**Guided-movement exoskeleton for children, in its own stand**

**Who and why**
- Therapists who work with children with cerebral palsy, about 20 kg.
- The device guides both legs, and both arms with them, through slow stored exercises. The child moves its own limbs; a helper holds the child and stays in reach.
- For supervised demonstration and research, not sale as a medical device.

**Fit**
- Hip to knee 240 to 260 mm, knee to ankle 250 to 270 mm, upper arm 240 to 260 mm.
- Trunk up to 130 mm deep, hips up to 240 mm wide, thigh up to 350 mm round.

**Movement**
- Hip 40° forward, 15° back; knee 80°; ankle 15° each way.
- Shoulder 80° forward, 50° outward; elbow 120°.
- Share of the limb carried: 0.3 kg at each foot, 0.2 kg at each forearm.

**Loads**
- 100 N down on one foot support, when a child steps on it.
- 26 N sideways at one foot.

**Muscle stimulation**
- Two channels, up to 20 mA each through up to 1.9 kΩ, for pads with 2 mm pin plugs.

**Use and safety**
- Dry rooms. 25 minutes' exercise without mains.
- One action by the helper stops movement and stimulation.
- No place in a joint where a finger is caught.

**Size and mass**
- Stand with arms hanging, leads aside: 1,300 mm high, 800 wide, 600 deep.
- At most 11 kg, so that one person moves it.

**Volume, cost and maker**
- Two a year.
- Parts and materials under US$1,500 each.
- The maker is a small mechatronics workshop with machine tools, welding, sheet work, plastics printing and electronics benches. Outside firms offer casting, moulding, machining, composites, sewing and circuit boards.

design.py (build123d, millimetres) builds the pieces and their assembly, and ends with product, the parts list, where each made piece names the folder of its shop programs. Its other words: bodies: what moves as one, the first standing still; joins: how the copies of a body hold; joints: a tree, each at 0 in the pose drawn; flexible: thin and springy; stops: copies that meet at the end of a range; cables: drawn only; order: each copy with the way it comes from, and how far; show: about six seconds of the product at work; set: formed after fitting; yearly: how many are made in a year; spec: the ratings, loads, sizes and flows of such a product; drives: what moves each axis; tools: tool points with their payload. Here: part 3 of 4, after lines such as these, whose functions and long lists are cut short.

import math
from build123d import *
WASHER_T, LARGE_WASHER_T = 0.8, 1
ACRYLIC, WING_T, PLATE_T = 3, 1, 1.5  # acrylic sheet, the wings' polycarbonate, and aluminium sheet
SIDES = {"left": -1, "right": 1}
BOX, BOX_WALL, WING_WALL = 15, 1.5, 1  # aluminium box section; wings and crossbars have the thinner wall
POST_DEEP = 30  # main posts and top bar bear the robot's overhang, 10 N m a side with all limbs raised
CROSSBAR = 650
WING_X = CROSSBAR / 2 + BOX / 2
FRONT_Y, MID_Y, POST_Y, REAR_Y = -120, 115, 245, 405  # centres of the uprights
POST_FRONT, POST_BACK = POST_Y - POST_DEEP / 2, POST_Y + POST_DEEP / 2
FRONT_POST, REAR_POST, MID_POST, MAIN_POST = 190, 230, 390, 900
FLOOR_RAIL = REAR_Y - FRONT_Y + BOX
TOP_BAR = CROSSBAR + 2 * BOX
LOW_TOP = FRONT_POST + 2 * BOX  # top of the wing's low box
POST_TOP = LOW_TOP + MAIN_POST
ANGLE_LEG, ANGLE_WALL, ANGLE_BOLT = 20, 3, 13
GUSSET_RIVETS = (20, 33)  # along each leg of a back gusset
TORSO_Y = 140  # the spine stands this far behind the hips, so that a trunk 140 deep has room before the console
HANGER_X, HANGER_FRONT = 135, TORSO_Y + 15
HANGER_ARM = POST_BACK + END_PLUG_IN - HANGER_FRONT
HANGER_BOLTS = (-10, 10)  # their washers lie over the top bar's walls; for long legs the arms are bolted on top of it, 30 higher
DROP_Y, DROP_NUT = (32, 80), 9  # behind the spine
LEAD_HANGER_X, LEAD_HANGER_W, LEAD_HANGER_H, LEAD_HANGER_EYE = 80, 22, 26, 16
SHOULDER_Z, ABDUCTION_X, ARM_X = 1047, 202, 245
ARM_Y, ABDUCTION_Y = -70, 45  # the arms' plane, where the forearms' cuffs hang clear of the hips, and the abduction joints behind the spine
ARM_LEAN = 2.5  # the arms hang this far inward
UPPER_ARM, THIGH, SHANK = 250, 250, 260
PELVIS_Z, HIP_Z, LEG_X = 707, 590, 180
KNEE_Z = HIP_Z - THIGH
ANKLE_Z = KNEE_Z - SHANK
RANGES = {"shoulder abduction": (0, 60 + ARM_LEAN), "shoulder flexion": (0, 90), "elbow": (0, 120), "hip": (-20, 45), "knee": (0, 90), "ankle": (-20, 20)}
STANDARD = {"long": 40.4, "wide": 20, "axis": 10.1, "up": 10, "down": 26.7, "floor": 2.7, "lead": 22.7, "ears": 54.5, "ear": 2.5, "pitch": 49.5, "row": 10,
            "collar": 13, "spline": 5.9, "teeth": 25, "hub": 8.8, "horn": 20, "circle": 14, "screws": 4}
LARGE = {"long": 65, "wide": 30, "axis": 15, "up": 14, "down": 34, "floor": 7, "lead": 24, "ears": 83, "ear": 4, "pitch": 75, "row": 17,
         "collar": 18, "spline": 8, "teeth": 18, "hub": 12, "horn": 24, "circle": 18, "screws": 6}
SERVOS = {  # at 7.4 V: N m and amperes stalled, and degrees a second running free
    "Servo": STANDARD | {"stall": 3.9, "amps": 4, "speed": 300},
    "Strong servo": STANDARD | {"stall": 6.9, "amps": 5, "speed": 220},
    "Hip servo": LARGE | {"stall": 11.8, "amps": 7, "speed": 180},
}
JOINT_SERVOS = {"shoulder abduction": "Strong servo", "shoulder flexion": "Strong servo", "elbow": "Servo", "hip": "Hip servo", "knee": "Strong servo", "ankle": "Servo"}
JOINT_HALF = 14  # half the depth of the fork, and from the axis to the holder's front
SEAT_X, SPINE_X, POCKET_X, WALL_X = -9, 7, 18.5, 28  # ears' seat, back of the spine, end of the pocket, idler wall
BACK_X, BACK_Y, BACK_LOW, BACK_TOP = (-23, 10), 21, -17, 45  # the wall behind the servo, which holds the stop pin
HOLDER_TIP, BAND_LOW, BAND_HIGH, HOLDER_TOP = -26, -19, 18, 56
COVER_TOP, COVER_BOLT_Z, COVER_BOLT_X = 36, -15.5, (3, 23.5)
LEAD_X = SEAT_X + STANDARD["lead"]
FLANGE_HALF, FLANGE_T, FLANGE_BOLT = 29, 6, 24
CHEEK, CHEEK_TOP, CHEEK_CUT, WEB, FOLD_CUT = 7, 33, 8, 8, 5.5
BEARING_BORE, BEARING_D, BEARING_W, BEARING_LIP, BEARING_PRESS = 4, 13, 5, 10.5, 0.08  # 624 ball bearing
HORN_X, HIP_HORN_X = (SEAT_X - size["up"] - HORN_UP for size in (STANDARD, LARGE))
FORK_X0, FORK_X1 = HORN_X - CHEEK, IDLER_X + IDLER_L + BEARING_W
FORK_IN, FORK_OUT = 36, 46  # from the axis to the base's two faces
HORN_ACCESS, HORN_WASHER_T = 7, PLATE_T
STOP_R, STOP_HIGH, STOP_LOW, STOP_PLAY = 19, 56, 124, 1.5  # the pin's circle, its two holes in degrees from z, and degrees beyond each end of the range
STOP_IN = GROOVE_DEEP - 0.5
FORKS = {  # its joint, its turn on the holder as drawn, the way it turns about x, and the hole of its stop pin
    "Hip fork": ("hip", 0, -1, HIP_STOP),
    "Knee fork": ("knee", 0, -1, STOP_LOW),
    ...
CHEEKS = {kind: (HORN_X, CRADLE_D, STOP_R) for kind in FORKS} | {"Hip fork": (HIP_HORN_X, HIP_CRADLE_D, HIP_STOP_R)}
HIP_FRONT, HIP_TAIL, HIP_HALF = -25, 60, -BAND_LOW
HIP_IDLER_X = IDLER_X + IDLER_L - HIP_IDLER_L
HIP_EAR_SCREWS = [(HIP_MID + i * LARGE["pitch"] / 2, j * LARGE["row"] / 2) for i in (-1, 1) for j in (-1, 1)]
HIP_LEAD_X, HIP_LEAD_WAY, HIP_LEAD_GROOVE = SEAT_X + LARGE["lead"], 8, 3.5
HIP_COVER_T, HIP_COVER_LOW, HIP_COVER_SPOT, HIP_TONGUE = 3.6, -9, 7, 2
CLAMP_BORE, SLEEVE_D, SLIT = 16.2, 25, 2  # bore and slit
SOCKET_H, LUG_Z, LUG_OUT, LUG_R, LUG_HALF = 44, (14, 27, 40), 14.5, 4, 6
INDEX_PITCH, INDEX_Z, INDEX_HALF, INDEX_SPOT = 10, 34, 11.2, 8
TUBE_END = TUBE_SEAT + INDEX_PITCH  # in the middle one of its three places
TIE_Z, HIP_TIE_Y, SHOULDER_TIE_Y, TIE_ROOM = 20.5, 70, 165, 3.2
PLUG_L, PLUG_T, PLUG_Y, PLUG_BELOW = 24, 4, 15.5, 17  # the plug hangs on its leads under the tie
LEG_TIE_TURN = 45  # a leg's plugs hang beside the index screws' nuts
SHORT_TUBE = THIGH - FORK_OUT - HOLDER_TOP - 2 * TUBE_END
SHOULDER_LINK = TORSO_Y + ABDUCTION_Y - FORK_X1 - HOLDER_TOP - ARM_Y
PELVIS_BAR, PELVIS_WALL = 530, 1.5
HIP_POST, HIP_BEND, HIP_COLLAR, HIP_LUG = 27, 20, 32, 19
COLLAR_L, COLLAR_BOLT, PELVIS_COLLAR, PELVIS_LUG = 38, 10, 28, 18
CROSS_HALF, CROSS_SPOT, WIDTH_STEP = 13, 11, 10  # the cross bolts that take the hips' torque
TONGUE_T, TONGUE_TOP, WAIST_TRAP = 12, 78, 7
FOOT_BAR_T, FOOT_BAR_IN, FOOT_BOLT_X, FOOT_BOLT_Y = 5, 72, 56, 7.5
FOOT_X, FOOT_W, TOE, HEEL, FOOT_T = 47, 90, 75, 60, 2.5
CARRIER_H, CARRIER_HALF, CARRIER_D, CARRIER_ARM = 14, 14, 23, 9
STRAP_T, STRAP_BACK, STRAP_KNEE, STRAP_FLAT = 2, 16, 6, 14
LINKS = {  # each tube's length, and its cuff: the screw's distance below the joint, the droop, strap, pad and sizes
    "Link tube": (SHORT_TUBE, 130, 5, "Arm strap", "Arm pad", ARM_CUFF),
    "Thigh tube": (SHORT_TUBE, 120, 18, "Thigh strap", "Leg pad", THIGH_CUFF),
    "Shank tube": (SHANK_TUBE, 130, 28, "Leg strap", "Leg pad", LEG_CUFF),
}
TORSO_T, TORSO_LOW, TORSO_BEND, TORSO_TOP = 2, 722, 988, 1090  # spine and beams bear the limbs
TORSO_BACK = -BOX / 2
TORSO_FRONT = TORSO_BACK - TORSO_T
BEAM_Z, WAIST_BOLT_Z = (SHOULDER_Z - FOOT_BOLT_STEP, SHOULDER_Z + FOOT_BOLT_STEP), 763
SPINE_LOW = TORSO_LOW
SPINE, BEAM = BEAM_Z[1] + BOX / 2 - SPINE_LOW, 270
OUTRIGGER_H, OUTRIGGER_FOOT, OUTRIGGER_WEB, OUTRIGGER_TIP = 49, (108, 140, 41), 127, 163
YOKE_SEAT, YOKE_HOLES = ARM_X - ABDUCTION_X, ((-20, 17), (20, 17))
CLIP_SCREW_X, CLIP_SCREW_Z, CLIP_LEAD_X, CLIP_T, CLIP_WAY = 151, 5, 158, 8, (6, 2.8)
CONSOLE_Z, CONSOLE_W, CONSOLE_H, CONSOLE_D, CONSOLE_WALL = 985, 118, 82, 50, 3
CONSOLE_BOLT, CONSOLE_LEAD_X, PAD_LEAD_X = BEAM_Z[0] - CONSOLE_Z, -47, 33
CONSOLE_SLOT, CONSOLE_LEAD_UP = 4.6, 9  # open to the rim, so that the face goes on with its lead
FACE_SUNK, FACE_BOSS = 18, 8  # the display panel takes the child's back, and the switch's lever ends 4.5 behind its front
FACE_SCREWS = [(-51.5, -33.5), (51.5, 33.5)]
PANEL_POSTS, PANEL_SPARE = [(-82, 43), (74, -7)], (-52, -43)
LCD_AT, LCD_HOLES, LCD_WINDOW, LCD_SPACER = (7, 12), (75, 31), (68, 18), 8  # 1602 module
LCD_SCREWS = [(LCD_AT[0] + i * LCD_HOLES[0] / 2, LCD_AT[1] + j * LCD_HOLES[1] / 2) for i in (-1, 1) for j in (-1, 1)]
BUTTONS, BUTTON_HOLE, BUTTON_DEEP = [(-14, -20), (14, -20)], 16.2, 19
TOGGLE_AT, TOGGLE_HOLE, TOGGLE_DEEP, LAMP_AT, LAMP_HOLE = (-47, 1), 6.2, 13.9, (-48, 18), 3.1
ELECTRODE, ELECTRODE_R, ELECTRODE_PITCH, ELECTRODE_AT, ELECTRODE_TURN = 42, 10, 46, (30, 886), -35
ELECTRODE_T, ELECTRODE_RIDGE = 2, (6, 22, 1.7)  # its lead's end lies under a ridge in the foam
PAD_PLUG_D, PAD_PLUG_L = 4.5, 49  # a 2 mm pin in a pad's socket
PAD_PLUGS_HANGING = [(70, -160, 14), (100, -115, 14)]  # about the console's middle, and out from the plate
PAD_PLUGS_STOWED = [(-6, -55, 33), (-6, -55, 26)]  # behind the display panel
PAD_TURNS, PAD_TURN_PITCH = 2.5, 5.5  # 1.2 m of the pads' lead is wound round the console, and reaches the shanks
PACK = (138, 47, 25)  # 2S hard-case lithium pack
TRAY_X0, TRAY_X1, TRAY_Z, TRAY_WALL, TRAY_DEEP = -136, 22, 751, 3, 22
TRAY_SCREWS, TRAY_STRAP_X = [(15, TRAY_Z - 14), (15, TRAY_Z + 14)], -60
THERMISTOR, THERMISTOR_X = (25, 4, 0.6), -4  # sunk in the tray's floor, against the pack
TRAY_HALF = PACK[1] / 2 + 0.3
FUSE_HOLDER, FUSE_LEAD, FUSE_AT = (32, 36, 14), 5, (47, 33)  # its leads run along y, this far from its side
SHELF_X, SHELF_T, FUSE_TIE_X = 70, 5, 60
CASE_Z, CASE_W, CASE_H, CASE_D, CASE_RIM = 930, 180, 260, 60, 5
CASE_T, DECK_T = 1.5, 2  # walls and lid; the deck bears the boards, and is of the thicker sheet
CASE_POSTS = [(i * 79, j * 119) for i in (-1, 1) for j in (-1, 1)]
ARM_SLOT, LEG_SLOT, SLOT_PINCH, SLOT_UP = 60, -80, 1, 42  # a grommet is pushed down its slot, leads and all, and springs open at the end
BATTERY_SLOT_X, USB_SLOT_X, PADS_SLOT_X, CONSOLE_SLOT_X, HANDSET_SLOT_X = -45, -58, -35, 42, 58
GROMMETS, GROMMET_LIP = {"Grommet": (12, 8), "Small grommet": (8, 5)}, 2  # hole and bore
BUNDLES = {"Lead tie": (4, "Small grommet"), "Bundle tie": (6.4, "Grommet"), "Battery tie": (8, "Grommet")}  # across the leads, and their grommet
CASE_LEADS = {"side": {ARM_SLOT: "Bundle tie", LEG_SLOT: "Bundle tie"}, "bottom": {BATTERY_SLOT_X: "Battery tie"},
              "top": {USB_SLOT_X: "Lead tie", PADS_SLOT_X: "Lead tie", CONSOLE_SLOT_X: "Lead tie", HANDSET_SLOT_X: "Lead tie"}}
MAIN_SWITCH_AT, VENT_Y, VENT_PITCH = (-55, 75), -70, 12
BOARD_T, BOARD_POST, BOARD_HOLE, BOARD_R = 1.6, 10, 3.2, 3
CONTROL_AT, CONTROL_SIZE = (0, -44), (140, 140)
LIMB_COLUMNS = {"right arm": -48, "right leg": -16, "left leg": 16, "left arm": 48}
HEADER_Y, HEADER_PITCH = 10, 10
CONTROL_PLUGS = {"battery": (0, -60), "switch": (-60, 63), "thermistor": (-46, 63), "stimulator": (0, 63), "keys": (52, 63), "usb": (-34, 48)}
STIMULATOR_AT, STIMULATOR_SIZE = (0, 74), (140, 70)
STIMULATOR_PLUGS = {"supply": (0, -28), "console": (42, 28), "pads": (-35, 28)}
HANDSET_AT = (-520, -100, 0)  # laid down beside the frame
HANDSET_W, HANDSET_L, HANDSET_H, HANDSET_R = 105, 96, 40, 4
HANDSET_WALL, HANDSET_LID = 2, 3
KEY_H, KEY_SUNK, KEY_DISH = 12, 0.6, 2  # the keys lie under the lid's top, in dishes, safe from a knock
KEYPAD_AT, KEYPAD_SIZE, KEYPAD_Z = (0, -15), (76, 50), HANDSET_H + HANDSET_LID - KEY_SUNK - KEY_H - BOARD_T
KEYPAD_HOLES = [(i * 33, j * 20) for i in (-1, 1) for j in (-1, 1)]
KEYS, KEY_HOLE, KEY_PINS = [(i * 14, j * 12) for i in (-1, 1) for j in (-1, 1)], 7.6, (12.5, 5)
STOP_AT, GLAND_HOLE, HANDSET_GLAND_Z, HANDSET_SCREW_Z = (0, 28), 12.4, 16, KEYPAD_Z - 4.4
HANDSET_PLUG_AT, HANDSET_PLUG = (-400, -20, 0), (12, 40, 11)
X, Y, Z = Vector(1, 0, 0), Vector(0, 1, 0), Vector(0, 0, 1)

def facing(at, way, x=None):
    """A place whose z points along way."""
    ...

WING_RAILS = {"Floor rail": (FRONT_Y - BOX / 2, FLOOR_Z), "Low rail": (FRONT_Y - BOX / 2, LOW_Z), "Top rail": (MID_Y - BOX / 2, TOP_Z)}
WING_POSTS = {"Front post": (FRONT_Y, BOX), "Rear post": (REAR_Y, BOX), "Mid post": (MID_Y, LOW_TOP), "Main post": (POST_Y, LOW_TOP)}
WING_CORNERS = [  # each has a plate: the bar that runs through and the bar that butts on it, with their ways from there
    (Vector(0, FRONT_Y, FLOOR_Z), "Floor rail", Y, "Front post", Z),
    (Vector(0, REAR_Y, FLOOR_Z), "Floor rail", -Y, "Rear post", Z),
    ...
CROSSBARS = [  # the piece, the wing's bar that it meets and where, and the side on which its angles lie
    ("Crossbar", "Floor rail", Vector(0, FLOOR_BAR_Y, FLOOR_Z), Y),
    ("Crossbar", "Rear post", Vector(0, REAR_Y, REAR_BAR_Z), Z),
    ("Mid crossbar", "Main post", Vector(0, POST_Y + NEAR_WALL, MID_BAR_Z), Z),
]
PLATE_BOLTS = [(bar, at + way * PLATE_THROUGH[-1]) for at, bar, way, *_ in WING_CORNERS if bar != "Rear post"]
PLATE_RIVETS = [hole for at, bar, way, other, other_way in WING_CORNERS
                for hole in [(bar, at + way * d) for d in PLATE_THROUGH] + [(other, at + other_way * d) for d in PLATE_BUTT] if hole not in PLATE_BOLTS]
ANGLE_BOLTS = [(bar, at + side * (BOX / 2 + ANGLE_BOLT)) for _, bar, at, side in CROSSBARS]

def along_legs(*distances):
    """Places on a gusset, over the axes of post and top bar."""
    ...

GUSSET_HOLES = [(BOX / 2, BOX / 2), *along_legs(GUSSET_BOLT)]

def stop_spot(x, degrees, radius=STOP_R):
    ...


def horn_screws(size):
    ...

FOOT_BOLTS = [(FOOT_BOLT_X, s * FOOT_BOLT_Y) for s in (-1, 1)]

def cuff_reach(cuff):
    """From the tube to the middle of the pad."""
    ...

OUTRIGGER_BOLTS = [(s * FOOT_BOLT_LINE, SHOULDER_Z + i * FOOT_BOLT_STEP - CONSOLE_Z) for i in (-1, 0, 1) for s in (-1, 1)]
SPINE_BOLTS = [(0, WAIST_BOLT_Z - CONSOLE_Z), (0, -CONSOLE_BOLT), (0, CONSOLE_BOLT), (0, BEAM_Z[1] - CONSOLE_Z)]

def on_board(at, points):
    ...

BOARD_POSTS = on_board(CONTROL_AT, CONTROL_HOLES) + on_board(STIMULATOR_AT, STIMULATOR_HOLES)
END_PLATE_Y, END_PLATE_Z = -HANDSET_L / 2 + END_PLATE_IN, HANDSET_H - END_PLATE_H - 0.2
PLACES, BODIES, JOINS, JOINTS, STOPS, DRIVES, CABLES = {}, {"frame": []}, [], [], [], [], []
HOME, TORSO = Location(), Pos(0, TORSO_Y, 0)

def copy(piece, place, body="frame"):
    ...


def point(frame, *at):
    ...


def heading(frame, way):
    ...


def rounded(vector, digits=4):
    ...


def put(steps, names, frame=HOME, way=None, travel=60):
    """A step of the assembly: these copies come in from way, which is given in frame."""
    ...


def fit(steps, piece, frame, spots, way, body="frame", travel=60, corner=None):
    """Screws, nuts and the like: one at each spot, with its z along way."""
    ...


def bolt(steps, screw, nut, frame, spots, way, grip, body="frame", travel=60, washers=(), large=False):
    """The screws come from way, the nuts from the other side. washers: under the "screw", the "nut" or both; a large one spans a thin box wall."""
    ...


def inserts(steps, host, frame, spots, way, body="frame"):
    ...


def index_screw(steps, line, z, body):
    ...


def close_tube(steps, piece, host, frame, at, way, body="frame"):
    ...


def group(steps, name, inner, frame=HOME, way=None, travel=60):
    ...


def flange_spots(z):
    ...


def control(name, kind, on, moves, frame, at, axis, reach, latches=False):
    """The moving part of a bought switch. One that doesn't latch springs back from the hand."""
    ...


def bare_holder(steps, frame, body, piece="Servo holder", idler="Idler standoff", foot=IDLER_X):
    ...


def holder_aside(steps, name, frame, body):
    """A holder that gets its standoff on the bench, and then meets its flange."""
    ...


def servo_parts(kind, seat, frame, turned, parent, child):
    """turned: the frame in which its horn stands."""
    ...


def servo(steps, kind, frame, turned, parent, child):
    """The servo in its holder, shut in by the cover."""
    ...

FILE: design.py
def hip_servo(steps, kind, frame, turned, parent, child):
    """Its lead goes through the holder's front first, and the cover closes that way."""
    case, _, output, _ = put(steps, servo_parts(kind, facing((SEAT_X, 0, 0), -X, -Y), frame, turned, parent, child), frame, -X)
    fit(steps, "Hip ear screw", frame, [(SEAT_X - LARGE["ear"], y, z) for y, z in HIP_EAR_SCREWS], -X, parent, 40)
    put(steps, copy("Hip cover", frame, parent), frame, -Y, 20)
    fit(steps, "Hip cover screw", frame, [(x, HIP_FRONT - HIP_COVER_T, 0) for x in COVER_BOLT_X], -Y, parent, 20)
    return [case, output]


# The hip links stand behind the forearms: so the shoulder's groove ends just behind the hanging pose.
# Without power the shorted motors brake: a raised arm sinks in about a second, and hangs with its cuff 18 before the hip link.
# After a stop the controller starts from the hanging pose, one limb at a time.


def driven_joint(steps, side, kind, frame, parent, child, holder, carried=()):
    """The servo goes into its holder. The fork gets its bearing and what it carries on the bench, and is slid over both."""
    joint, drawn, sense, hole = FORKS[kind]
    name, size, turned, inner = f"{side} {joint}", SERVOS[JOINT_SERVOS[joint]], frame * Rot(drawn, 0, 0), []
    horn, _, radius = CHEEKS[kind]
    mount, washer = (hip_servo, "Hip horn washer") if joint == "hip" else (servo, "Horn washer")
    motor = mount(steps, JOINT_SERVOS[joint], frame, turned, parent, child)
    fork = put(inner, copy(kind, turned, child))
    seat = turned * facing((FORK_X1 - BEARING_W, 0, 0), X)
    rings = put(inner, [copy("Bearing inner", seat, parent), copy("Bearing outer", seat, child)], frame, X, 20)
    JOINS.append([rings[1], fork, "press"])
    if joint != "shoulder abduction":
        inserts(inner, fork, turned, flange_spots(-FORK_OUT), -Z, child)
    group(steps, f"{name} fork", [*inner, *carried], frame, -Z, 80)
    put(steps, copy(washer, turned * facing((horn - CHEEK, 0, 0), -X, Y), child), frame, -X, 90)
    fit(steps, "Horn screw", turned, [(horn - CHEEK - HORN_WASHER_T, y, z) for y, z in horn_screws(size)], -X, child, 90)
    fit(steps, "Horn centre screw", turned, [(horn, 0, 0)], -X, child, 90)
    fit(steps, "Idler screw", frame, [(FORK_X1, 0, 0)], X, parent, 30)
    pin, = fit(steps, "Spring pin", frame, [stop_spot(horn - STOP_IN, hole, radius)], -X, parent, 90)
    JOINS.append([pin, holder, "press"])
    low, high = RANGES[joint]
    JOINTS.append({"name": name, "type": "hinge", "on": parent, "moves": child, "at": rounded(frame.position), "axis": rounded(heading(frame, sense * X)), "range": [low, high]})
    DRIVES.append({"joint": name, "by": motor, "rated": round(size["stall"] / 3, 1), "peak": size["stall"], "speed": size["speed"]})
    STOPS.extend({"joint": name, "at": at, "between": [fork, pin]} for at in (low - STOP_PLAY, high + STOP_PLAY))


def clamp_screws(steps, frame, spots, body, way=-Y):
    bolt(steps, "Clamp screw", "Clamp nut", frame, spots, way, 2 * LUG_HALF, body, 50)


def upper_socket(line, s, body):
    """The steps that screw a socket under a fork, and its name. line: the frame of a link, at its joint; the lugs point outward."""
    steps = []
    socket = put(steps, copy("Tube socket", line * facing((0, 0, -FORK_OUT), -Z, s * X), body), line, -Z, 20)
    fit(steps, "Socket screw", line, flange_spots(-FORK_OUT - FLANGE_T), -Z, body)
    return steps, socket


def link(steps, body, piece, line, s, socket):
    """The tube in its upper socket, and the cuff on it."""
    length, below, droop, strap, pad, cuff = LINKS[piece]
    tube = put(steps, copy(piece, line * Pos(0, 0, -FORK_OUT - TUBE_END - length), body), line, -Z, 60)
    index_screw(steps, line, -FORK_OUT - INDEX_Z, body)
    clamp_screws(steps, line, [(s * LUG_OUT, -LUG_HALF, -FORK_OUT - z) for z in LUG_Z], body)
    seat = line * facing((0, 0, -below), Z, -s * X)
    carrier = put(steps, copy("Cuff carrier", seat, body), line, -Z, 130)
    hung, sewn = seat * Rot(0, droop, 0), []
    strap = put(sewn, copy(strap, hung, body))
    pad = put(sewn, copy(pad, hung * Pos(cuff_reach(cuff), 0, 0), body), hung, Z, 60)
    group(steps, f"{body} band", sewn, line, -Z, 130)
    outside = CARRIER_HALF + STRAP_T
    for way in (-Y, Y):
        fit(steps, "Cuff washer", seat, [way * outside], way, body, 40)
    bolt(steps, "Cuff screw", "Clamp nut", seat, [(0, -outside - WASHER_T, 0)], -Y, 2 * (outside + WASHER_T), body, 70)
    JOINS.extend([[socket, tube, "clamp"], [carrier, tube, "clamp"], [pad, strap, "sew"]])
    return tube


def lower_joint(steps, side, kind, frame, line, parent, child, tube, carried=()):
    """An elbow, knee or ankle: built aside, then pushed on the tube above it."""
    inner, s = [], SIDES[side]
    holder = bare_holder(inner, frame, parent)
    socket = put(inner, copy("Tube socket", line * facing((0, 0, HOLDER_TOP), Z, s * X), parent), line, Z, 20)
    bolt(inner, "Flange screw", "Flange nut", frame, flange_spots(HOLDER_TOP + FLANGE_T), Z, 2 * FLANGE_T, parent, 25)
    driven_joint(inner, side, kind, frame, parent, child, holder, carried)
    group(steps, f"{side} {FORKS[kind][0]}", inner, line, -Z, 70)
    JOINS.append([socket, tube, "clamp"])
    index_screw(steps, line, HOLDER_TOP + INDEX_Z, parent)
    clamp_screws(steps, line, [(s * LUG_OUT, -LUG_HALF, HOLDER_TOP + z) for z in LUG_Z], parent)


TIES, PLUGS = [], []
ON_POST = Pos(0, (HIP_POST - SLEEVE_D) / 2, 0)  # the leads lie further out on a hip link than on a socket


def tie(host, place, body, plug, piece="Cable tie", out=HOME):
    """Leads tied to a sleeve, and a servo's plug under the tie."""
    PLUGS.append((copy(plug, place * out * Pos(0, PLUG_Y, -PLUG_BELOW), body), place))
    TIES.append(copy(piece, place, body))
    JOINS.append([TIES[-1], host, "tie"])


def leg_lines(s):
    return [Pos(s * LEG_X, 0, z) for z in (HIP_Z, KNEE_Z, ANKLE_Z)]


def leg_tie(line, s):
    return line * Rot(0, 0, s * LEG_TIE_TURN)


def under_hip_link(s):
    """Where a leg's leads are tied; they run forward, along -z."""
    return facing((s * LEG_X, HIP_TIE_Y, PELVIS_Z), Y, X)


def leg(side, s):
    steps = []
    hip, knee, ankle = leg_lines(s)
    thigh, shank, foot = (f"{side} {name}" for name in ("thigh", "shank", "foot"))
    holder = bare_holder(steps, hip, "frame", "Hip holder", "Hip idler standoff", HIP_IDLER_X)
    hanger = put(steps, copy("Hip link", hip * Pos(0, 0, HOLDER_TOP)), hip, Z, 20)
    bolt(steps, "Flange screw", "Flange nut", hip, flange_spots(HOLDER_TOP + FLANGE_T), Z, 2 * FLANGE_T, travel=25)
    carried, socket = upper_socket(hip, s, thigh)
    driven_joint(steps, side, "Hip fork", hip, "frame", thigh, holder, carried)
    tie(hanger, under_hip_link(s), "frame", "Power plug", "Hip tie", ON_POST)
    tie(socket, leg_tie(hip, s) * Pos(0, 0, -FORK_OUT - TIE_Z), thigh, "Power plug")
    tube = link(steps, thigh, "Thigh tube", hip, s, socket)
    carried, socket = upper_socket(knee, s, shank)
    lower_joint(steps, side, "Knee fork", knee * Rot(0, 0, 180), knee, thigh, shank, tube, carried)
    tie(socket, leg_tie(knee, s) * Pos(0, 0, -FORK_OUT - TIE_Z), shank, "Lead plug")
    tube = link(steps, shank, "Shank tube", knee, s, socket)
    lower_joint(steps, side, "Ankle fork", ankle, ankle, shank, foot, tube)
    sole, inner = ankle * facing((0, 0, -FORK_OUT), Z, -s * X), []
    put(inner, copy("Foot bar", sole * Pos(0, 0, -FOOT_BAR_T), foot))
    put(inner, copy("Footplate" if s < 0 else "Right footplate", sole, foot), sole, Z, 20)
    fit(inner, "Foot screw", sole, flat(FOOT_BOLTS, FOOT_T), Z, foot, 25)
    group(steps, foot, inner, sole, -Z, 30)
    fit(steps, "Sole screw", sole, flange_spots(-FOOT_BAR_T), -Z, foot, 25)
    return steps, hanger


def arm_frames(s):
    """The abduction holder, the flexion holder, and the lines of upper arm and forearm."""
    pivot = TORSO * Pos(s * ABDUCTION_X, ABDUCTION_Y, SHOULDER_Z)
    shoulder = pivot * Rot(0, s * ARM_LEAN, 0) * Pos(s * YOKE_SEAT, ARM_Y - TORSO_Y - ABDUCTION_Y, 0)
    return pivot * facing((0, 0, 0), -s * X, -s * Y), shoulder * facing((0, 0, 0), Y, s * X), shoulder, shoulder * Pos(0, 0, -UPPER_ARM)


def on_shoulder_link(shoulder):
    """Where an arm's leads are tied; they run forward, along -z."""
    return shoulder * facing((0, SHOULDER_TIE_Y, 0), Y, -X)


def arm(side, s):
    steps, carried = [], []
    abduction, flexion, shoulder, elbow = arm_frames(s)
    girdle, upper, fore = (f"{side} {name}" for name in ("shoulder", "upper arm", "forearm"))
    put(steps, copy("Outrigger", TORSO * facing((0, 0, SHOULDER_Z), s * Z, s * X)))
    put(steps, [copy("M4 nut", TORSO * facing((s * HANGER_X, y, SHOULDER_Z + OUTRIGGER_H / 2 - DROP_NUT), -Z, X)) for y in DROP_Y], HOME, -s * X, 20)
    holder = holder_aside(steps, f"{side} abduction", abduction, "frame")
    bolt(steps, "Shoulder screw", "Flange nut", abduction, flange_spots(HOLDER_TOP + CHEEK), Z, CHEEK + FLANGE_T, travel=24)
    put(steps, copy("Lead clip", TORSO * facing((s * CLIP_SCREW_X, TORSO_BACK + BOX, SHOULDER_Z), Y, s * X)), HOME, s * X, 30)
    fit(steps, "Clip screw", TORSO, [(s * CLIP_SCREW_X, TORSO_BACK, SHOULDER_Z + i * CLIP_SCREW_Z) for i in (-1, 1)], -Y, travel=30)
    inner = []
    front = bare_holder(inner, flexion, girdle)
    reach = put(inner, copy("Shoulder link", flexion * Pos(0, 0, HOLDER_TOP), girdle), flexion, Z, 20)
    bolt(inner, "Flange screw", "Flange nut", flexion, flange_spots(HOLDER_TOP + FLANGE_T), Z, 2 * FLANGE_T, girdle, 25)
    group(carried, f"{side} shoulder link", inner, flexion, -Z, 20)
    bolt(carried, "Shoulder screw", "Flange nut", flexion, flange_spots(HOLDER_TOP + SHOULDER_LINK + CHEEK), Z, CHEEK + FLANGE_T, girdle, 24)
    driven_joint(steps, side, f"{side.title()} yoke", abduction, "frame", girdle, holder, carried)
    tie(reach, on_shoulder_link(shoulder), girdle, "Power plug")
    carried, socket = upper_socket(shoulder, s, upper)
    driven_joint(steps, side, f"{side.title()} shoulder fork", flexion, girdle, upper, front, carried)
    tie(socket, shoulder * Pos(0, 0, -FORK_OUT - TIE_Z) * Rot(0, 0, 180), upper, "Lead plug")
    tube = link(steps, upper, "Link tube", shoulder, s, socket)
    carried, socket = upper_socket(elbow, s, fore)
    lower_joint(steps, side, "Elbow fork", elbow, elbow, upper, fore, tube, carried)
    tube = link(steps, fore, "Link tube", elbow, s, socket)
    close_tube(steps, "Tube plug", tube, elbow, (0, 0, -FORK_OUT - TUBE_END - SHORT_TUBE), -Z, fore)
    return steps


FRONT = TORSO * facing((0, TORSO_FRONT, CONSOLE_Z), -Y, X)  # on the torso plate, as seen from the front
PANEL = FRONT * Pos(0, 0, CONSOLE_D)
FACE = PANEL * Pos(0, 0, -FACE_SUNK)
DECK = TORSO * facing((0, BOX / 2 + BOX, CASE_Z), Y, -X)  # on the lower shoulder beam, as seen from behind
LID = DECK * Pos(0, 0, DECK_T + CASE_D + CASE_T)
CONTROL = DECK * Pos(*CONTROL_AT, DECK_T + BOARD_POST)
STIMULATOR = DECK * Pos(*STIMULATOR_AT, DECK_T + BOARD_POST)
BAY = TORSO * Pos(0, 0, TRAY_Z)  # on the spine, level with the battery
TRAY = BAY * facing((0, BOX / 2 + TONGUE_T, 0), Y, -X)
HANDSET = Pos(*HANDSET_AT)
KEYPAD = HANDSET * Pos(*KEYPAD_AT, KEYPAD_Z)
STOP_SEAT = HANDSET * Pos(*STOP_AT, HANDSET_H + HANDSET_LID)
BATTERY_PLUG = BAY * facing((112, TORSO_BACK + 2, 20), Y, X) * Rot(0, 0, 45)
BALANCE_PLUG = BAY * facing((166, 18, 15), Y, X) * Rot(0, 0, -40)
FUSE = BAY * Pos(*FUSE_AT, TRAY_HALF - FUSE_HOLDER[2] / 2)
SENSOR = TRAY * Pos(-THERMISTOR_X, 0, TRAY_WALL)
USB_PLUG = Pos(430, 150, 0) * Rot(0, 0, -90)
PAD_PLUGS = [FRONT * facing(at, X) for at in PAD_PLUGS_STOWED] + [FRONT * facing(at, Y) for at in PAD_PLUGS_HANGING]  # z runs toward the pad
ELECTRODES = [FRONT * Pos(ELECTRODE_AT[0], ELECTRODE_AT[1] - CONSOLE_Z, 0) * Rot(0, 0, ELECTRODE_TURN) * Pos(i * ELECTRODE_PITCH / 2, j * ELECTRODE_PITCH / 2, 0) for i in (-1, 1) for j in (-1, 1)]


def flat(points, z=0):
    return [(x, y, z) for x, y in points]


def toggle(steps, name, place, panel):
    body, lever = copy("Toggle body", place), copy("Toggle lever", place, name)
    steps.append({"put": [body, lever], "path": [rounded(heading(place, move)) for move in (-9.3 * Z, 1.6 * X, -20 * Z)]})  # the lever goes through first
    fit(steps, "Toggle nut", place, [(0, 0, panel)], Z, travel=25)
    control(name, "hinge", body, lever, place, (0, 0, 6.9), Y, 25, latches=True)


def console_face():
    steps = []
    back = FACE * Pos(0, 0, -ACRYLIC)
    face = put(steps, copy("Console face", back))
    for name, (x, y) in zip(("minus button", "plus button"), BUTTONS):
        place = FACE * Pos(x, y, 0)
        body, cap = put(steps, [copy("Button body", place), copy("Button cap", place, name)], FACE, Z, 45)
        control(name, "slide", body, cap, place, (0, 0, 2), -Z, 2.5)
    fit(steps, "Button nut", back, flat(BUTTONS), -Z, travel=40)
    toggle(steps, "stimulator switch", back * Pos(*TOGGLE_AT, 0) * Rot(0, 0, 90), ACRYLIC)
    JOINS.append([put(steps, copy("Lamp", back * Pos(*LAMP_AT, -1)), FACE, -Z, 40), face, "glue"])
    fit(steps, "Display screw", FACE, flat(LCD_SCREWS), Z, travel=25)
    fit(steps, "Display spacer", back, flat(LCD_SCREWS), -Z, travel=40)
    put(steps, [copy(piece, back * Pos(*LCD_AT, -LCD_SPACER)) for piece in ("Display board", "Display bezel", "Display screen")], FACE, -Z, 45)
    fit(steps, "Display nut", back, flat(LCD_SCREWS, -LCD_SPACER - BOARD_T), -Z, travel=30)
    return steps


def case_tray():
    """The walls are cemented to the deck, so that they stay when the lid is off."""
    steps = []
    deck = put(steps, copy("Case deck", DECK))
    fit(steps, "Board post", DECK, flat(BOARD_POSTS, DECK_T), Z, travel=20)
    fit(steps, "Case post", DECK, flat(CASE_POSTS, DECK_T), Z, travel=30)
    fit(steps, "Board screw", DECK, flat(BOARD_POSTS), -Z, travel=20)
    fit(steps, "Case screw", DECK, flat(CASE_POSTS), -Z, travel=20)
    walls = put(steps, [copy("Case side", DECK * facing((x, 0, DECK_T), X, Y)) for x in (-CASE_W / 2, CASE_W / 2 - CASE_T)], DECK, Z, 100)
    ends = put(steps, [copy(piece, DECK * facing((0, y, DECK_T), -Y, X)) for piece, y in (("Case bottom", CASE_T - CASE_H / 2), ("Case top", CASE_H / 2))], DECK, Z, 100)
    JOINS.extend([wall, deck, "glue"] for wall in walls + ends)
    return steps


def close_case(steps):
    """Last of all, when every lead has been plugged in."""
    for wall, out, half, along in (("side", -X, CASE_W / 2, Y), ("side", X, CASE_W / 2, Y), ("top", Y, CASE_H / 2, X), ("bottom", -Y, CASE_H / 2, X)):
        for at, bundle in CASE_LEADS[wall].items():
            outside = out * half + along * at + Z * (DECK_T + SLOT_UP)
            put(steps, copy(BUNDLES[bundle][1], DECK * facing(outside, out)), DECK, Z, 30)
            steps.append({"put": [copy(bundle, DECK * facing(outside - out * (CASE_T + GROMMET_LIP), -out, out.cross(Z)))], "in_place": "tied"})
    lid = []
    put(lid, copy("Case lid", LID * Pos(0, 0, -CASE_T)))
    toggle(lid, "main switch", LID * Pos(*MAIN_SWITCH_AT, -CASE_T) * Rot(0, 0, 90), CASE_T)
    group(steps, "case lid", lid, LID, Z, 60)
    fit(steps, "Case screw", LID, flat(CASE_POSTS), Z, travel=40)


def robot():
    steps = []
    plate = put(steps, copy("Torso plate", FRONT * Pos(0, 0, -TORSO_T)))
    fit(steps, "Panel post", FRONT, flat(PANEL_POSTS), Z, travel=20)
    fit(steps, "Case screw", FRONT, flat(PANEL_POSTS, -TORSO_T), -Z, travel=20)
    put(steps, copy("Spine", TORSO * facing((0, 0, SPINE_LOW), Y, Z)), HOME, Y, 20)
    fit(steps, "Spine cap", TORSO, [(0, 0, SPINE_LOW + SPINE)], Z, travel=20, corner=Y)
    for side, s in SIDES.items():
        group(steps, f"{side} arm", arm(side, s), HOME, s * X, 160)
    bolt(steps, "Frame bolt", "M4 nut", FRONT, flat(OUTRIGGER_BOLTS[2:4]), Z, TORSO_T + BOX, travel=100)
    for z in BEAM_Z:  # the two beams hold the spine against the hips' torque
        inner = []
        beam = put(inner, copy("Shoulder beam", TORSO * Pos(-BEAM / 2, BOX, z)))
        for s in (-1, 1):
            close_tube(inner, "Box plug", beam, TORSO, (s * BEAM / 2, BOX, z), s * X)
        group(steps, f"beam {z}", inner, HOME, Y, 90)
    bolt(steps, "Long bolt", "M4 nut", FRONT, flat(OUTRIGGER_BOLTS[:2] + OUTRIGGER_BOLTS[4:] + SPINE_BOLTS[3:]), Z, TORSO_T + 2 * BOX, travel=130)
    put(steps, copy("Console case", FRONT), FRONT, Z)
    fit(steps, "Deck spacer", TORSO, [(0, BOX / 2, CONSOLE_Z - CONSOLE_BOLT)], Y, travel=30)
    group(steps, "case", case_tray(), DECK, Z, 80)
    bolt(steps, "Deck bolt", "M4 nut", FRONT, flat(SPINE_BOLTS[1:3], -TORSO_T - 2 * BOX - DECK_T), -Z, DECK_T + 2 * BOX + TORSO_T + CONSOLE_WALL, travel=80, washers=("screw", "nut"))
    put(steps, [copy("Control board", CONTROL), copy("Stimulator board", STIMULATOR)], DECK, Z, 90)
    fit(steps, "Board screw", DECK, flat(BOARD_POSTS, DECK_T + BOARD_POST + BOARD_T), Z, travel=90)
    pelvis, waist = TORSO * Pos(0, 0, PELVIS_Z), []
    clamp = put(waist, copy("Pelvis clamp", pelvis))
    fit(waist, "M4 nut", TORSO, [(0, BOX / 2 + TONGUE_T - WAIST_TRAP, WAIST_BOLT_Z)], Y, travel=20, corner=Z)
    bar = put(waist, copy("Pelvis bar", pelvis * facing((-PELVIS_BAR / 2, 0, 0), X, Y)), HOME, X, PELVIS_BAR)
    bolt(waist, "Cross bolt", "Flange nut", pelvis, [(i * COLLAR_BOLT, -CROSS_HALF, 0) for i in (-1, 1)], -Y, 2 * CROSS_HALF, travel=40)
    bolt(waist, "Pelvis screw", "Clamp nut", pelvis, [(i * COLLAR_BOLT, -LUG_HALF, -PELVIS_LUG) for i in (-1, 1)], -Y, 2 * LUG_HALF, travel=30)
    JOINS.append([clamp, bar, "clamp"])
    group(steps, "pelvis", waist, HOME, -Z, 90)
    fit(steps, "Washer", FRONT, flat(SPINE_BOLTS[:1]), Z)
    fit(steps, "Angle bolt", FRONT, flat(SPINE_BOLTS[:1], WASHER_T), Z)
    for side, s in SIDES.items():
        inner, hanger = leg(side, s)
        group(steps, f"{side} leg", inner, HOME, s * X, 260)
        JOINS.append([hanger, bar, "clamp"])
        bolt(steps, "Cross bolt", "Flange nut", pelvis, [(s * LEG_X + i * COLLAR_BOLT, 0, CROSS_HALF) for i in (-1, 1)], Z, 2 * CROSS_HALF, travel=40)
        clamp_screws(steps, pelvis, [(s * LEG_X + i * COLLAR_BOLT, HIP_LUG, LUG_HALF) for i in (-1, 1)], "frame", Z)
        close_tube(steps, "Pelvis plug", bar, pelvis, (s * PELVIS_BAR / 2, 0, 0), s * X)
    tray = put(steps, copy("Battery tray", TRAY), TRAY, Z, 110)
    fit(steps, "Tray screw", TRAY, [(-x, z - TRAY_Z, TRAY_WALL) for x, z in TRAY_SCREWS], Z, travel=110)
    JOINS.append([put(steps, copy("Thermistor", SENSOR), TRAY, Z, 110), tray, "glue"])
    put(steps, copy("Battery pack", TRAY * Pos(-TRAY_X0 - TRAY_WALL - 0.3 - PACK[0] / 2, 0, TRAY_WALL)), TRAY, Z, 110)
    strap = copy("Battery strap", TRAY * Pos(-TRAY_STRAP_X, 0, 0))
    steps.append({"put": [strap], "in_place": "wound"})
    JOINS.append([strap, tray, "tie"])
    put(steps, [copy("Battery plug", BATTERY_PLUG), copy("Balance plug", BALANCE_PLUG)], HOME, Y, 130)  # they hang on their leads
    fuse = put(steps, copy("Fuse holder", FUSE), HOME, Y, 130)
    band = copy("Fuse tie", FUSE * Pos(FUSE_TIE_X - FUSE_AT[0], 0, 0))
    steps.append({"put": [band], "in_place": "tied"})
    JOINS.extend([band, held, "tie"] for held in (tray, fuse))
    JOINS.extend([name, plate, "glue"] for name in put(steps, [copy("Electrode", place) for place in ELECTRODES], FRONT, Z, 100))  # they stick by their own gel and peel off for use
    put(steps, [copy("Pad plug", place) for place in PAD_PLUGS[::-1]], FRONT, Z, 100)  # they hang on their leads
    group(steps, "console face", console_face(), FRONT, Z, 100)
    fit(steps, "Face screw", FACE, flat(FACE_SCREWS), Z, travel=70)
    put(steps, copy("Display panel", PANEL), FRONT, Z, 70)
    fit(steps, "Case screw", PANEL, flat(PANEL_POSTS, ACRYLIC), Z, travel=70)
    put(steps, [copy("Hanger drop", TORSO * facing((s * HANGER_X, y, SHOULDER_Z + OUTRIGGER_H / 2), Y, Z)) for s in (-1, 1) for y in DROP_Y], HOME, Z, 40)
    for s in (-1, 1):
        front = Vector(s * HANGER_X, HANGER_FRONT, POST_TOP - BOX / 2)
        hanger = put(steps, copy("Hanger arm", facing(front, Z, Y)), HOME, Z, 30)
        close_tube(steps, "Hanger plug", hanger, HOME, front, -Y)
        close_tube(steps, "Box plug", hanger, HOME, front + Y * HANGER_ARM, Y)
    fit(steps, "Drop screw", TORSO, [(s * HANGER_X, y, POST_TOP) for s in (-1, 1) for y in DROP_Y], Z, travel=70)
    for plug, place in PLUGS:
        put(steps, plug, place, Y, 40)
    steps.append({"put": TIES, "in_place": "tied"})
    return steps

def wing(s):
    steps, x, out = [], s * WING_X, s * X
    inside, outside = s * CROSSBAR / 2, s * (WING_X + BOX / 2 + WING_T)  # of the bars, and of the panel
    put(steps, copy("Wing panel", facing((outside - (s > 0) * WING_T, 0, 0), X, Y)))
    for name, (y, z) in WING_RAILS.items():
        rail = put(steps, copy(name, facing((x, y, z), -s * Z, Y)), HOME, -out, 30)
        close_tube(steps, "Wing plug", rail, HOME, (x, y, z), -Y)
        if name == "Floor rail":
            close_tube(steps, "Wing plug", rail, HOME, (x, y + FLOOR_RAIL, z), Y)
    for name, (y, z) in WING_POSTS.items():
        post = put(steps, copy(name, facing((x, y, z), Y if name == "Main post" else s * Y, Z)), HOME, -out, 30)
        if name == "Rear post":
            close_tube(steps, "Wing plug", post, HOME, (x, y, z + REAR_POST), Z)
    put(steps, [copy("Corner plate", facing(at + X * outside + out * PLATE_T * (u.cross(v).dot(out) < 0), u.cross(v), u)) for at, _, u, _, v in WING_CORNERS], HOME, out, 20)
    bolt(steps, "Frame bolt", "M4 nut", HOME, [at + X * inside for _, at in PLATE_BOLTS], -out, BOX + WING_T + PLATE_T, travel=40, washers=("screw",), large=True)
    for piece, in_post in (("Wing rivet", False), ("Post rivet", True)):
        fit(steps, piece, HOME, [at + X * outside + out * PLATE_T for bar, at in PLATE_RIVETS if (bar == "Main post") == in_post], out, travel=20)
    for *_, at, side in CROSSBARS:
        put(steps, copy("Corner angle", facing(at + X * inside + side * (BOX / 2), (-out).cross(side), -out)), HOME, -out, 30)
    *paneled, bare = [at + X * inside - out * ANGLE_WALL for _, at in ANGLE_BOLTS]
    fit(steps, "Angle bolt", HOME, paneled, -out, travel=50)
    for piece, lift in (("Large washer", 0), ("M4 nut", LARGE_WASHER_T)):
        fit(steps, piece, HOME, [(outside + s * lift, at.Y, at.Z) for at in paneled], out, travel=50)
    bolt(steps, "Frame bolt", "M4 nut", HOME, [bare], -out, ANGLE_WALL + BOX, travel=50, washers=("nut",), large=True)
    put(steps, copy("Corner angle", facing((x, POST_BACK, LOW_TOP), X, Y)), HOME, -s * X, 30)  # at the main post's foot
    bolt(steps, "Frame bolt", "M4 nut", HOME, [(x, POST_BACK + ANGLE_BOLT, LOW_TOP + ANGLE_WALL)], Z, ANGLE_WALL + BOX, travel=30, washers=("nut",), large=True)
    bolt(steps, "Long bolt", "M4 nut", HOME, [(x, POST_BACK + ANGLE_WALL, LOW_TOP + ANGLE_BOLT)], Y, ANGLE_WALL + POST_DEEP, travel=45)
    return steps


def stand():
    steps, ends = [], [s * (CROSSBAR / 2 - ANGLE_BOLT) for s in (-1, 1)]
    group(steps, "left wing", wing(-1))
    put(steps, [copy(piece, facing(at - X * (CROSSBAR / 2), side, X)) for piece, _, at, side in CROSSBARS], HOME, X, 40)
    group(steps, "right wing", wing(1), HOME, X, 60)
    for *_, at, side in CROSSBARS:
        bolt(steps, "Frame bolt", "M4 nut", HOME, [at + X * x + side * (BOX / 2 + ANGLE_WALL) for x in ends], side, BOX + ANGLE_WALL, travel=40, washers=("nut",), large=True)
    put(steps, copy("Top bar", facing((-TOP_BAR / 2, POST_Y, POST_TOP + BOX / 2), Y, X)), HOME, Z, 30)
    for s in (-1, 1):
        fit(steps, "Top bar cap", HOME, [(s * TOP_BAR / 2, POST_Y, POST_TOP + BOX / 2)], s * X, travel=20, corner=Y)
        corner = facing((s * TOP_BAR / 2, POST_FRONT, POST_TOP + BOX), -Y, -X if s > 0 else -Z)
        put(steps, copy("Gusset", corner), HOME, -Y, 30)
        put(steps, copy("Back gusset", corner * Pos(0, 0, -POST_DEEP - PLATE_T)), HOME, Y, 30)
        bolt(steps, "Long bolt", "M4 nut", corner, flat(GUSSET_HOLES, ACRYLIC), Z, ACRYLIC + POST_DEEP + PLATE_T, travel=50)
        fit(steps, "Gusset rivet", corner, flat(along_legs(*GUSSET_RIVETS), -POST_DEEP - PLATE_T), -Z, travel=20)
        inner, under = [], Pos(s * LEAD_HANGER_X, POST_Y, POST_TOP)
        inserts(inner, put(inner, copy("Lead hanger", under)), under, [(0, 0, 0)], Z)
        group(steps, f"lead hanger {s}", inner, HOME, -Z, 40)
        fit(steps, "Hanger screw", under, [(0, 0, BOX_WALL)], Z, travel=30)
    return steps


def handset():
    steps, inner = [], []
    put(steps, copy("Handset base", HANDSET))
    side = HANDSET * facing((HANDSET_W / 2, STOP_AT[1], HANDSET_GLAND_Z), X, Y)
    put(steps, copy("Gland", side), side, Z, 20)
    fit(steps, "Gland nut", side, [(0, 0, -HANDSET_WALL)], -Z, travel=12)
    put(steps, copy("Handset end plate", HANDSET * facing((0, END_PLATE_Y + ACRYLIC, END_PLATE_Z), -Y, X)), HOME, Z, 30)
    board = put(inner, copy("Keypad board", KEYPAD))
    for name, (x, y) in zip(("stop key", "start key", "down key", "up key"), KEYS):
        place = KEYPAD * Pos(x, y, BOARD_T)
        body, plunger = put(inner, [copy("Key body", place), copy("Key plunger", place, name)], HOME, Z, 20)
        JOINS.append([body, board, "solder"])
        control(name, "slide", body, plunger, place, (0, 0, KEY_H), -Z, 0.3)
    group(steps, "keypad", inner, HOME, Z, 30)
    lid = []
    put(lid, copy("Handset lid", HANDSET * Pos(0, 0, HANDSET_H)))
    body, head = put(lid, [copy("Stop body", STOP_SEAT), copy("Stop head", STOP_SEAT, "stop button")], HOME, Z, 25)
    fit(lid, "Stop nut", STOP_SEAT, [(0, 0, -HANDSET_LID)], -Z, travel=20)
    put(lid, copy("Stop contacts", STOP_SEAT), HOME, -Z, 20)
    control("stop button", "slide", body, head, STOP_SEAT, (0, 0, 27), -Z, 4, latches=True)  # it is turned to let go
    group(steps, "handset lid", lid, HOME, Z, 50)
    fit(steps, "Handset screw", HANDSET, flat(on_board(KEYPAD_AT, KEYPAD_HOLES), HANDSET_SCREW_Z), -Z, travel=45)
    return steps


ORDER = stand()
group(ORDER, "robot", robot(), HOME, -Y, 480)
bolt(ORDER, "Long bolt", "M4 nut", HOME, [(s * HANGER_X, POST_Y + y, POST_TOP + BOX) for s in (-1, 1) for y in HANGER_BOLTS], Z, 2 * BOX, travel=50, washers=("screw", "nut"))
group(ORDER, "handset", handset(), HOME, Z, 60)
put(ORDER, [copy("Handset plug", Pos(*HANDSET_PLUG_AT)), copy("USB plug", USB_PLUG)], HOME, Z, 30)
close_case(ORDER)

# ================================================================ cables
WHITE, RED, DARK = "white plastic", "#c0281e plastic", "black rubber"
SERVO_WIRE, HIP_WIRE = 1.3, 1.5  # 0.34 and 0.5 mm2
SERVO_LEAD, EXTENSION = ("#4a2c20 plastic", RED, "#e07a2a plastic"), (WHITE,) * 3  # ground, supply, pulse
LANE = DECK_T + SLOT_UP  # the leads cross the box at the height of its slots
LANE_Y = point(DECK, 0, 0, LANE).Y - TORSO_Y
PASS_X, PASS_Y = 3, 14.1  # where the leads lie under a tie
TIED_Z = -FORK_OUT - TIE_Z


def run(body, frame, *points):
    """Points of a cable that stay with one body: x, y, z and, where it is held, its heading."""
    return [(body, point(frame, *p[:3]), heading(frame, p[3]) if len(p) > 3 else None) for p in points]


def backward(points):
    return [(body, at, None if way is None else -way) for body, at, way in points[::-1]]


def cable(d, finishes, *runs):
    """One wire for each finish, laid side by side along the runs."""
    points, path, across = [p for r in runs for p in r], [], Vector(3, 2, 1)
    for i, (body, at, way) in enumerate(points):
        if way is None:  # along the circle through its neighbours
            back, ahead = at - points[i - 1][1], points[i + 1][1] - at
            way = back * (ahead.length / back.length) + ahead * (back.length / ahead.length)
        way = way.normalized()
        across = (across - (way + path[-1][2]) * (across.dot(way) / (1 + way.dot(path[-1][2]))) if path else across - way * across.dot(way)).normalized()
        path.append((body, at, way, across))
    spread = d / 2 / math.sin(math.pi / len(finishes)) if len(finishes) > 1 else 0
    for k, finish in enumerate(finishes):
        turn = 360 * k / len(finishes)
        CABLES.append({"d": d, "finish": finish, "through": [[body, rounded(at + across.rotate(Axis((0, 0, 0), way), turn) * spread, 2), rounded(way)] for body, at, way, across in path]})


def from_plug(board, at, across=0):
    """Up from a plug on a board."""
    return run("frame", board, (at[0] + across, at[1], BOARD_T, Z), (at[0] + across, at[1], BOARD_T + 10, Z))


def through_side(s, slot, k):
    """One of a limb's three leads, through its tie and grommet in the box's side."""
    lane = Vector(0, 0, 1.7).rotate(Axis.X, 120 * k) + Vector(0, LANE_Y, CASE_Z + slot)
    return run("frame", TORSO, *[(s * (CASE_W / 2 + x), lane.Y, lane.Z, s * X) for x in (-9, 4)])


def from_servo(body, joint, side):
    """Out of the servo, round the holder's foot and up its side."""
    y = BACK_Y + 4 if side > 0 else -JOINT_HALF - 6
    return run(body, joint, (LEAD_X, 0, -STANDARD["axis"], -Z), (LEAD_X, 0, -17, -Z), (LEAD_X, y / 2, -27, side * Y), (LEAD_X, y, -17, Z), (LEAD_X, y, 20, Z))


def from_hip_servo(hip):
    """Out of the servo, up behind the cover and back over the holder's band."""
    y = (HIP_FRONT - LARGE["axis"]) / 2
    return run("frame", hip, (HIP_LEAD_X, -LARGE["axis"], 0, -Y), (HIP_LEAD_X, y, 6, Z), (HIP_LEAD_X, y, HIP_HALF - 2, Z), (HIP_LEAD_X, 0, 28), (HIP_LEAD_X, BACK_Y + 5, 46, Z))


def plug_end(body, line, z, end, side=1):
    """Through the tie at z to the plug's upper end, or up to its lower end."""
    tied = [(0, side * PASS_Y, z + 2, -Z)] if end > 0 else []
    return run(body, line, *tied, (0, side * PLUG_Y, z - PLUG_BELOW + end * PLUG_L / 2, -end * Z))


def past_plug(body, line, z, side):
    return run(body, line, (side * PASS_X, PASS_Y, z + 1, -Z), (side * 7.5, PLUG_Y + 1, z - 10, -Z), (side * 7.5, PLUG_Y + 3, z - 26, -Z))


def round_joint(parent, child, line, s, idler, horn, lift=0):
    """A loop that crosses the joint's axis on the side away from the child, and so keeps its length as the joint turns."""
    out = (FORK_X1 if idler == s else CHEEK - horn) + 9 + lift
    return (run(parent, line, (s * 14, BACK_Y + 4 + lift, 60), (s * (out - 7), BACK_Y + 1 + lift, 34), (s * out, 0, 0, -Z))
            + run(child, line, (s * (out - 6), 18 + lift, -26), (s * 16, 21 + lift, -42)))


def leg_leads(side, s):
    hip, knee, ankle = leg_lines(s)
    thigh, shank = f"{side} thigh", f"{side} shank"
    tied, upper, lower = under_hip_link(s) * ON_POST, leg_tie(hip, s), leg_tie(knee, s)
    hanging = {"left": [(-144, 56, 807), (-190, 8, 748), (-203, -22, 712)], "right": [(124, 64, 802), (150, 42, 728), (158, 6, 686)]}

    def down(k, across):
        at = (LIMB_COLUMNS[f"{side} leg"], HEADER_Y + k * HEADER_PITCH)
        return (from_plug(CONTROL, at) + run("frame", TORSO, (s * 32, LANE_Y + 3 * k - 3, point(CONTROL, *at, 0).Z - 14)) + through_side(s, LEG_SLOT, k + 1)
                + run("frame", TORSO, *[(x - 2 * k, y + 3 * k, z) for x, y, z in hanging[side]]) + run("frame", tied, (across - 7 + 2 * s, PASS_Y + 5, 20)))

    cable(HIP_WIRE, EXTENSION, down(0, 0), plug_end("frame", tied, 0, 1))
    cable(HIP_WIRE, SERVO_LEAD, from_hip_servo(hip), run("frame", hip, (5, 25, 64), (0, 25, 90)), plug_end("frame", tied, 0, -1))
    cable(SERVO_WIRE, EXTENSION, down(1, PASS_X), past_plug("frame", tied, 0, 1), round_joint("frame", thigh, hip, s, 1, HIP_HORN_X), run(thigh, hip, (-s * 5, 17, -55)), plug_end(thigh, upper, TIED_Z, 1))
    cable(SERVO_WIRE, SERVO_LEAD, from_servo(thigh, knee * Rot(0, 0, 180), -1), run(thigh, knee, (-5 - s * 6, 21, 70)), run(thigh, hip, (-s * 9, 22, -135), (-s * 9, 19, -108)), plug_end(thigh, upper, TIED_Z, -1))
    cable(SERVO_WIRE, EXTENSION, down(2, -PASS_X), past_plug("frame", tied, 0, -1), round_joint("frame", thigh, hip, s, 1, HIP_HORN_X, 5), run(thigh, hip, (-s * 2, 21, -55)), past_plug(thigh, upper, TIED_Z, s),
          run(thigh, hip, (s * 7, 25, -116), (s * 9, 25, -150)), round_joint(thigh, shank, knee, s, -1, HORN_X, 3), run(shank, knee, (-s * 5, 17, -55)), plug_end(shank, lower, TIED_Z, 1))
    cable(SERVO_WIRE, SERVO_LEAD, from_servo(shank, ankle, 1), run(shank, ankle, (s * 10 + 14, BACK_Y + 5, 64), (s * 26, 26, 110)), run(shank, knee, (s * 2, 23, -114)), plug_end(shank, lower, TIED_Z, -1))


def arm_leads(side, s):
    abduction, flexion, shoulder, elbow = arm_frames(s)
    girdle, upper, tied = f"{side} shoulder", f"{side} upper arm", on_shoulder_link(shoulder)

    def out(k):
        at = (LIMB_COLUMNS[f"{side} arm"], HEADER_Y + (2 - k) * HEADER_PITCH)
        return from_plug(CONTROL, at) + run("frame", TORSO, (s * (56 + 4 * k), LANE_Y - 3, 940 - 8 * k), (s * (63 + 3 * k), LANE_Y, 975)) + through_side(s, ARM_SLOT, k)

    def clip(across):
        x, y = s * (CLIP_LEAD_X + across), TORSO_BACK + BOX + CLIP_WAY[1] / 2
        return run("frame", TORSO, (s * 140, 32, 986 + 2 * across), (x, y, SHOULDER_Z - OUTRIGGER_H / 2 - 2, Z), (x, y, SHOULDER_Z + OUTRIGGER_H / 2, Z))

    cable(SERVO_WIRE, SERVO_LEAD, out(0), run("frame", TORSO, (s * 138, ABDUCTION_Y - s * 6, 1006), (s * 160, ABDUCTION_Y - s * LEAD_X, 1021)), backward(from_servo("frame", abduction, -1)))
    cable(SERVO_WIRE, EXTENSION, out(1), clip(1.5), run("frame", TORSO, (s * 170, 2, SHOULDER_Z + 35)), run(girdle, tied, (s * 22, 30, 26)), plug_end(girdle, tied, 0, 1))
    cable(SERVO_WIRE, SERVO_LEAD, from_servo(girdle, flexion, -s), run(girdle, shoulder, (s * 7, 70, BACK_Y + 1)), plug_end(girdle, tied, 0, -1))
    cable(SERVO_WIRE, EXTENSION, out(2), clip(-1.5), run("frame", TORSO, (s * 166, -3, SHOULDER_Z + 37)), run(girdle, tied, (s * 25, 29, 21)), past_plug(girdle, tied, 0, s),
          run(girdle, shoulder, (-s * 2, 60, BACK_Y + 4), (s * 4, 10, BACK_Y + 7), (s * 6, -26, BACK_Y + 9, -Y)), run(upper, shoulder, (s * 8, -32, -42, Y - Z / 2)), plug_end(upper, shoulder, TIED_Z, 1, -1))
    cable(SERVO_WIRE, SERVO_LEAD, from_servo(upper, elbow, 1), run(upper, elbow, (s * 14 + 14, BACK_Y + 4, 60), (s * 42, 2, 100)), run(upper, shoulder, (s * 28, -24, -124), (s * 6, -19, -106)), plug_end(upper, shoulder, TIED_Z, -1, -1))


def over_torso(start, end):
    """Out of the box's top at x = start, over the plate, and down its front at x = end."""
    top = CASE_Z + CASE_H / 2
    return run("frame", TORSO, (start, LANE_Y, top - 8, Z), (start, LANE_Y, top + 14, Z), ((start + end) / 2, 24, TORSO_TOP + 32, -Y), (end, TORSO_FRONT - CONSOLE_LEAD_UP, TORSO_TOP - 10, -Z))


def supply_leads():
    inlet = CONTROL_PLUGS["battery"]
    pack, half = TRAY_X0 + TRAY_WALL + PACK[0], FUSE_HOLDER[1] / 2
    cable(4, (RED, DARK), run("frame", BAY, (pack, 35, 0, X), (30, 35, 0, X), (80, 38, -13), (118, 42, -33)),  # 3.3 mm2
          run("frame", BATTERY_PLUG, (66, -3, 29), (44, 0, 6), (12, 0, 4, -X)))
    cable(1.2, (DARK,) * 3, run("frame", BAY, (pack, 42, 0, X), (30, 42, 0, X), (80, 46, -9), (124, 34, -11)), run("frame", BALANCE_PLUG, (-16, 0, 0, X), (0, 0, 0, X)))

    def into_box(across, up=0):
        return run("frame", DECK, *[(BATTERY_SLOT_X + across, y - CASE_H / 2, LANE + up, Y) for y in (-6, 7)])

    def to_board(i, *bend):
        pin = inlet[1] - 3.6 * i
        return into_box(2 * i) + run("frame", TORSO, *bend) + run("frame", CONTROL, (inlet[0], pin, 14, -Z), (inlet[0], pin, BOARD_T, -Z))

    cable(4, [RED], run("frame", BATTERY_PLUG, (-12, 3.6, 4, -X)), run("frame", BAY, (83, -3, 32), (60, -3, 23), (49, 6, 18)), run("frame", FUSE, (0, -half, 0, Y)))
    cable(4, [RED], run("frame", FUSE, (0, half, 0, Y), (0, half + 12, 7)), to_board(-1, (41, 68, 825), (21, 70, 833), (7, 64, 831)))
    cable(4, [DARK], run("frame", BATTERY_PLUG, (-12, -3.6, 4, -X)), run("frame", BAY, (78, 2, 44), (46, -3, 28), (41, 3, 21)),
          run("frame", FUSE, (-8, -half, 0, Y), (-8, half - 1, 0, Y), (-7, half + 10, 6)), to_board(1, (37, 70, 821), (22, 72, 827), (6, 65, 824)))
    for i in (-1, 1):
        x, y = MAIN_SWITCH_AT
        cable(1.2, [RED], from_plug(CONTROL, CONTROL_PLUGS["switch"], 1.25 * i), run("frame", LID, (x + i, y - 24, -30), (x, y + 2.35 * (i - 1), -CASE_T - TOGGLE_DEEP, Z)))
        cable(0.6, [WHITE], run("frame", SENSOR, (-THERMISTOR[0] / 2, i, -0.3, -X)), run("frame", BAY, (22, 23, i, X), (30, 28, 6 + i), (32, 56 + i, 10), (42, 70, 30)), into_box(0.4 * i, 3),
              run("frame", CONTROL, (-40 + i, -20, LANE - BOARD_POST), (-42 + i, 44, LANE - BOARD_POST - 6)), backward(from_plug(CONTROL, CONTROL_PLUGS["thermistor"], 1.25 * i)))
    between = (Vector(*on_board(CONTROL_AT, [CONTROL_PLUGS["stimulator"]])[0]) + Vector(*on_board(STIMULATOR_AT, [STIMULATOR_PLUGS["supply"]])[0])) / 2
    cable(1.3, (DARK, RED, RED, WHITE, WHITE), from_plug(CONTROL, CONTROL_PLUGS["stimulator"]), run("frame", DECK, (between.X, between.Y, LANE - 3)), backward(from_plug(STIMULATOR, STIMULATOR_PLUGS["supply"])))


def console_leads():
    header = Vector(LCD_AT[0] - 32.5, LCD_AT[1] + 5, -ACRYLIC - LCD_SPACER - 7)
    cable(4, [WHITE], from_plug(STIMULATOR, STIMULATOR_PLUGS["console"]), over_torso(-CONSOLE_SLOT_X, CONSOLE_LEAD_X),  # ten cores
          run("frame", FRONT, (CONSOLE_LEAD_X, CONSOLE_H / 2, CONSOLE_LEAD_UP, -Y)), run("frame", FACE, (*header, X + Z / 2 - Y / 2)))
    for k, (x, y) in enumerate(BUTTONS):  # its other cores run on to the buttons, the switch and the lamp
        for i in (-1, 1):
            cable(0.8, [WHITE], run("frame", FACE, (header.X, header.Y - 3 + 2 * k + i / 2, header.Z, -Z - Y), (x + 3 * i - 4, -2, -BUTTON_DEEP - 5), (x + 4 * i, y + 1.4, -BUTTON_DEEP - 5, -Y)))
    for k, (x, y, z) in enumerate([(TOGGLE_AT[0], TOGGLE_AT[1] + y, -TOGGLE_DEEP) for y in (0, 4.7)] + [(LAMP_AT[0] + x, LAMP_AT[1], -5) for x in (-1.25, 1.25)]):
        cable(0.8, [WHITE], run("frame", FACE, (header.X, header.Y - 5 + k, header.Z, -X), (x + 9, (y + header.Y) / 2 - 3, -24), (x, y, z - ACRYLIC, Z)))


def pad_leads():
    """Four cores, wound round the console and the panel's posts; they part at the end, and each has its pin."""
    turn = [(0, 52, -X), (-80, 55, -X), (-94, 40, -Y), (-72, -32), (-50, -48, X), (50, -48, X), (84, -7, Y), (62, 46)]
    coil = [(x, y, 16 + PAD_TURN_PITCH * i / len(turn), *way) for i, (x, y, *way) in enumerate((3 * turn)[: int(PAD_TURNS * len(turn)) + 1])]
    cable(4, [WHITE], from_plug(STIMULATOR, STIMULATOR_PLUGS["pads"]), over_torso(-PADS_SLOT_X, PAD_LEAD_X), run("frame", FRONT, (PAD_LEAD_X - 5, 66, 12), *coil))
    x, y, z, _ = coil[-1]
    cores = [[], [], [(56, y - 2, z, X), (88, -74, 10), (88, -116, 4), (70, -150, 4), (70, -187, 4, -Y), (70, -192, 9)], [(58, y, z, X), (94, -70, 10), (100, -100, 4), (100, -142, 4, -Y), (100, -147, 9)]]
    tails = [[(34, -64, 24), (19, -81, 8)], [(33, -55, 21), (38, -51, 9)], [(66, -124, 11), (56, -113, 5)], [(96, -78, 11), (82, -73, 5)]]
    for i, (plug, core, tail, pad) in enumerate(zip(PAD_PLUGS, cores, tails, ELECTRODES)):
        cable(1.6, [WHITE], run("frame", FRONT, (x, y + 0.8 * (i // 2 * 2 - 1), z - 0.8 * (i % 2 * 2 - 1), X), *core), run("frame", plug, (0, 0, -PAD_PLUG_L / 2, Z)))
        cable(1.6, [WHITE], run("frame", plug, (0, 0, PAD_PLUG_L / 2, Z)), run("frame", FRONT, *tail), run("frame", pad, (0, ELECTRODE_RIDGE[1] / 2, ELECTRODE_T + 0.8, -Y)))


def through_hanger(s):
    return run("frame", Pos(s * LEAD_HANGER_X, POST_Y, POST_TOP - LEAD_HANGER_EYE), (0, -POST_DEEP / 2, 0, Y), (0, 10, 0, Y), (s * 10, 48, -44))
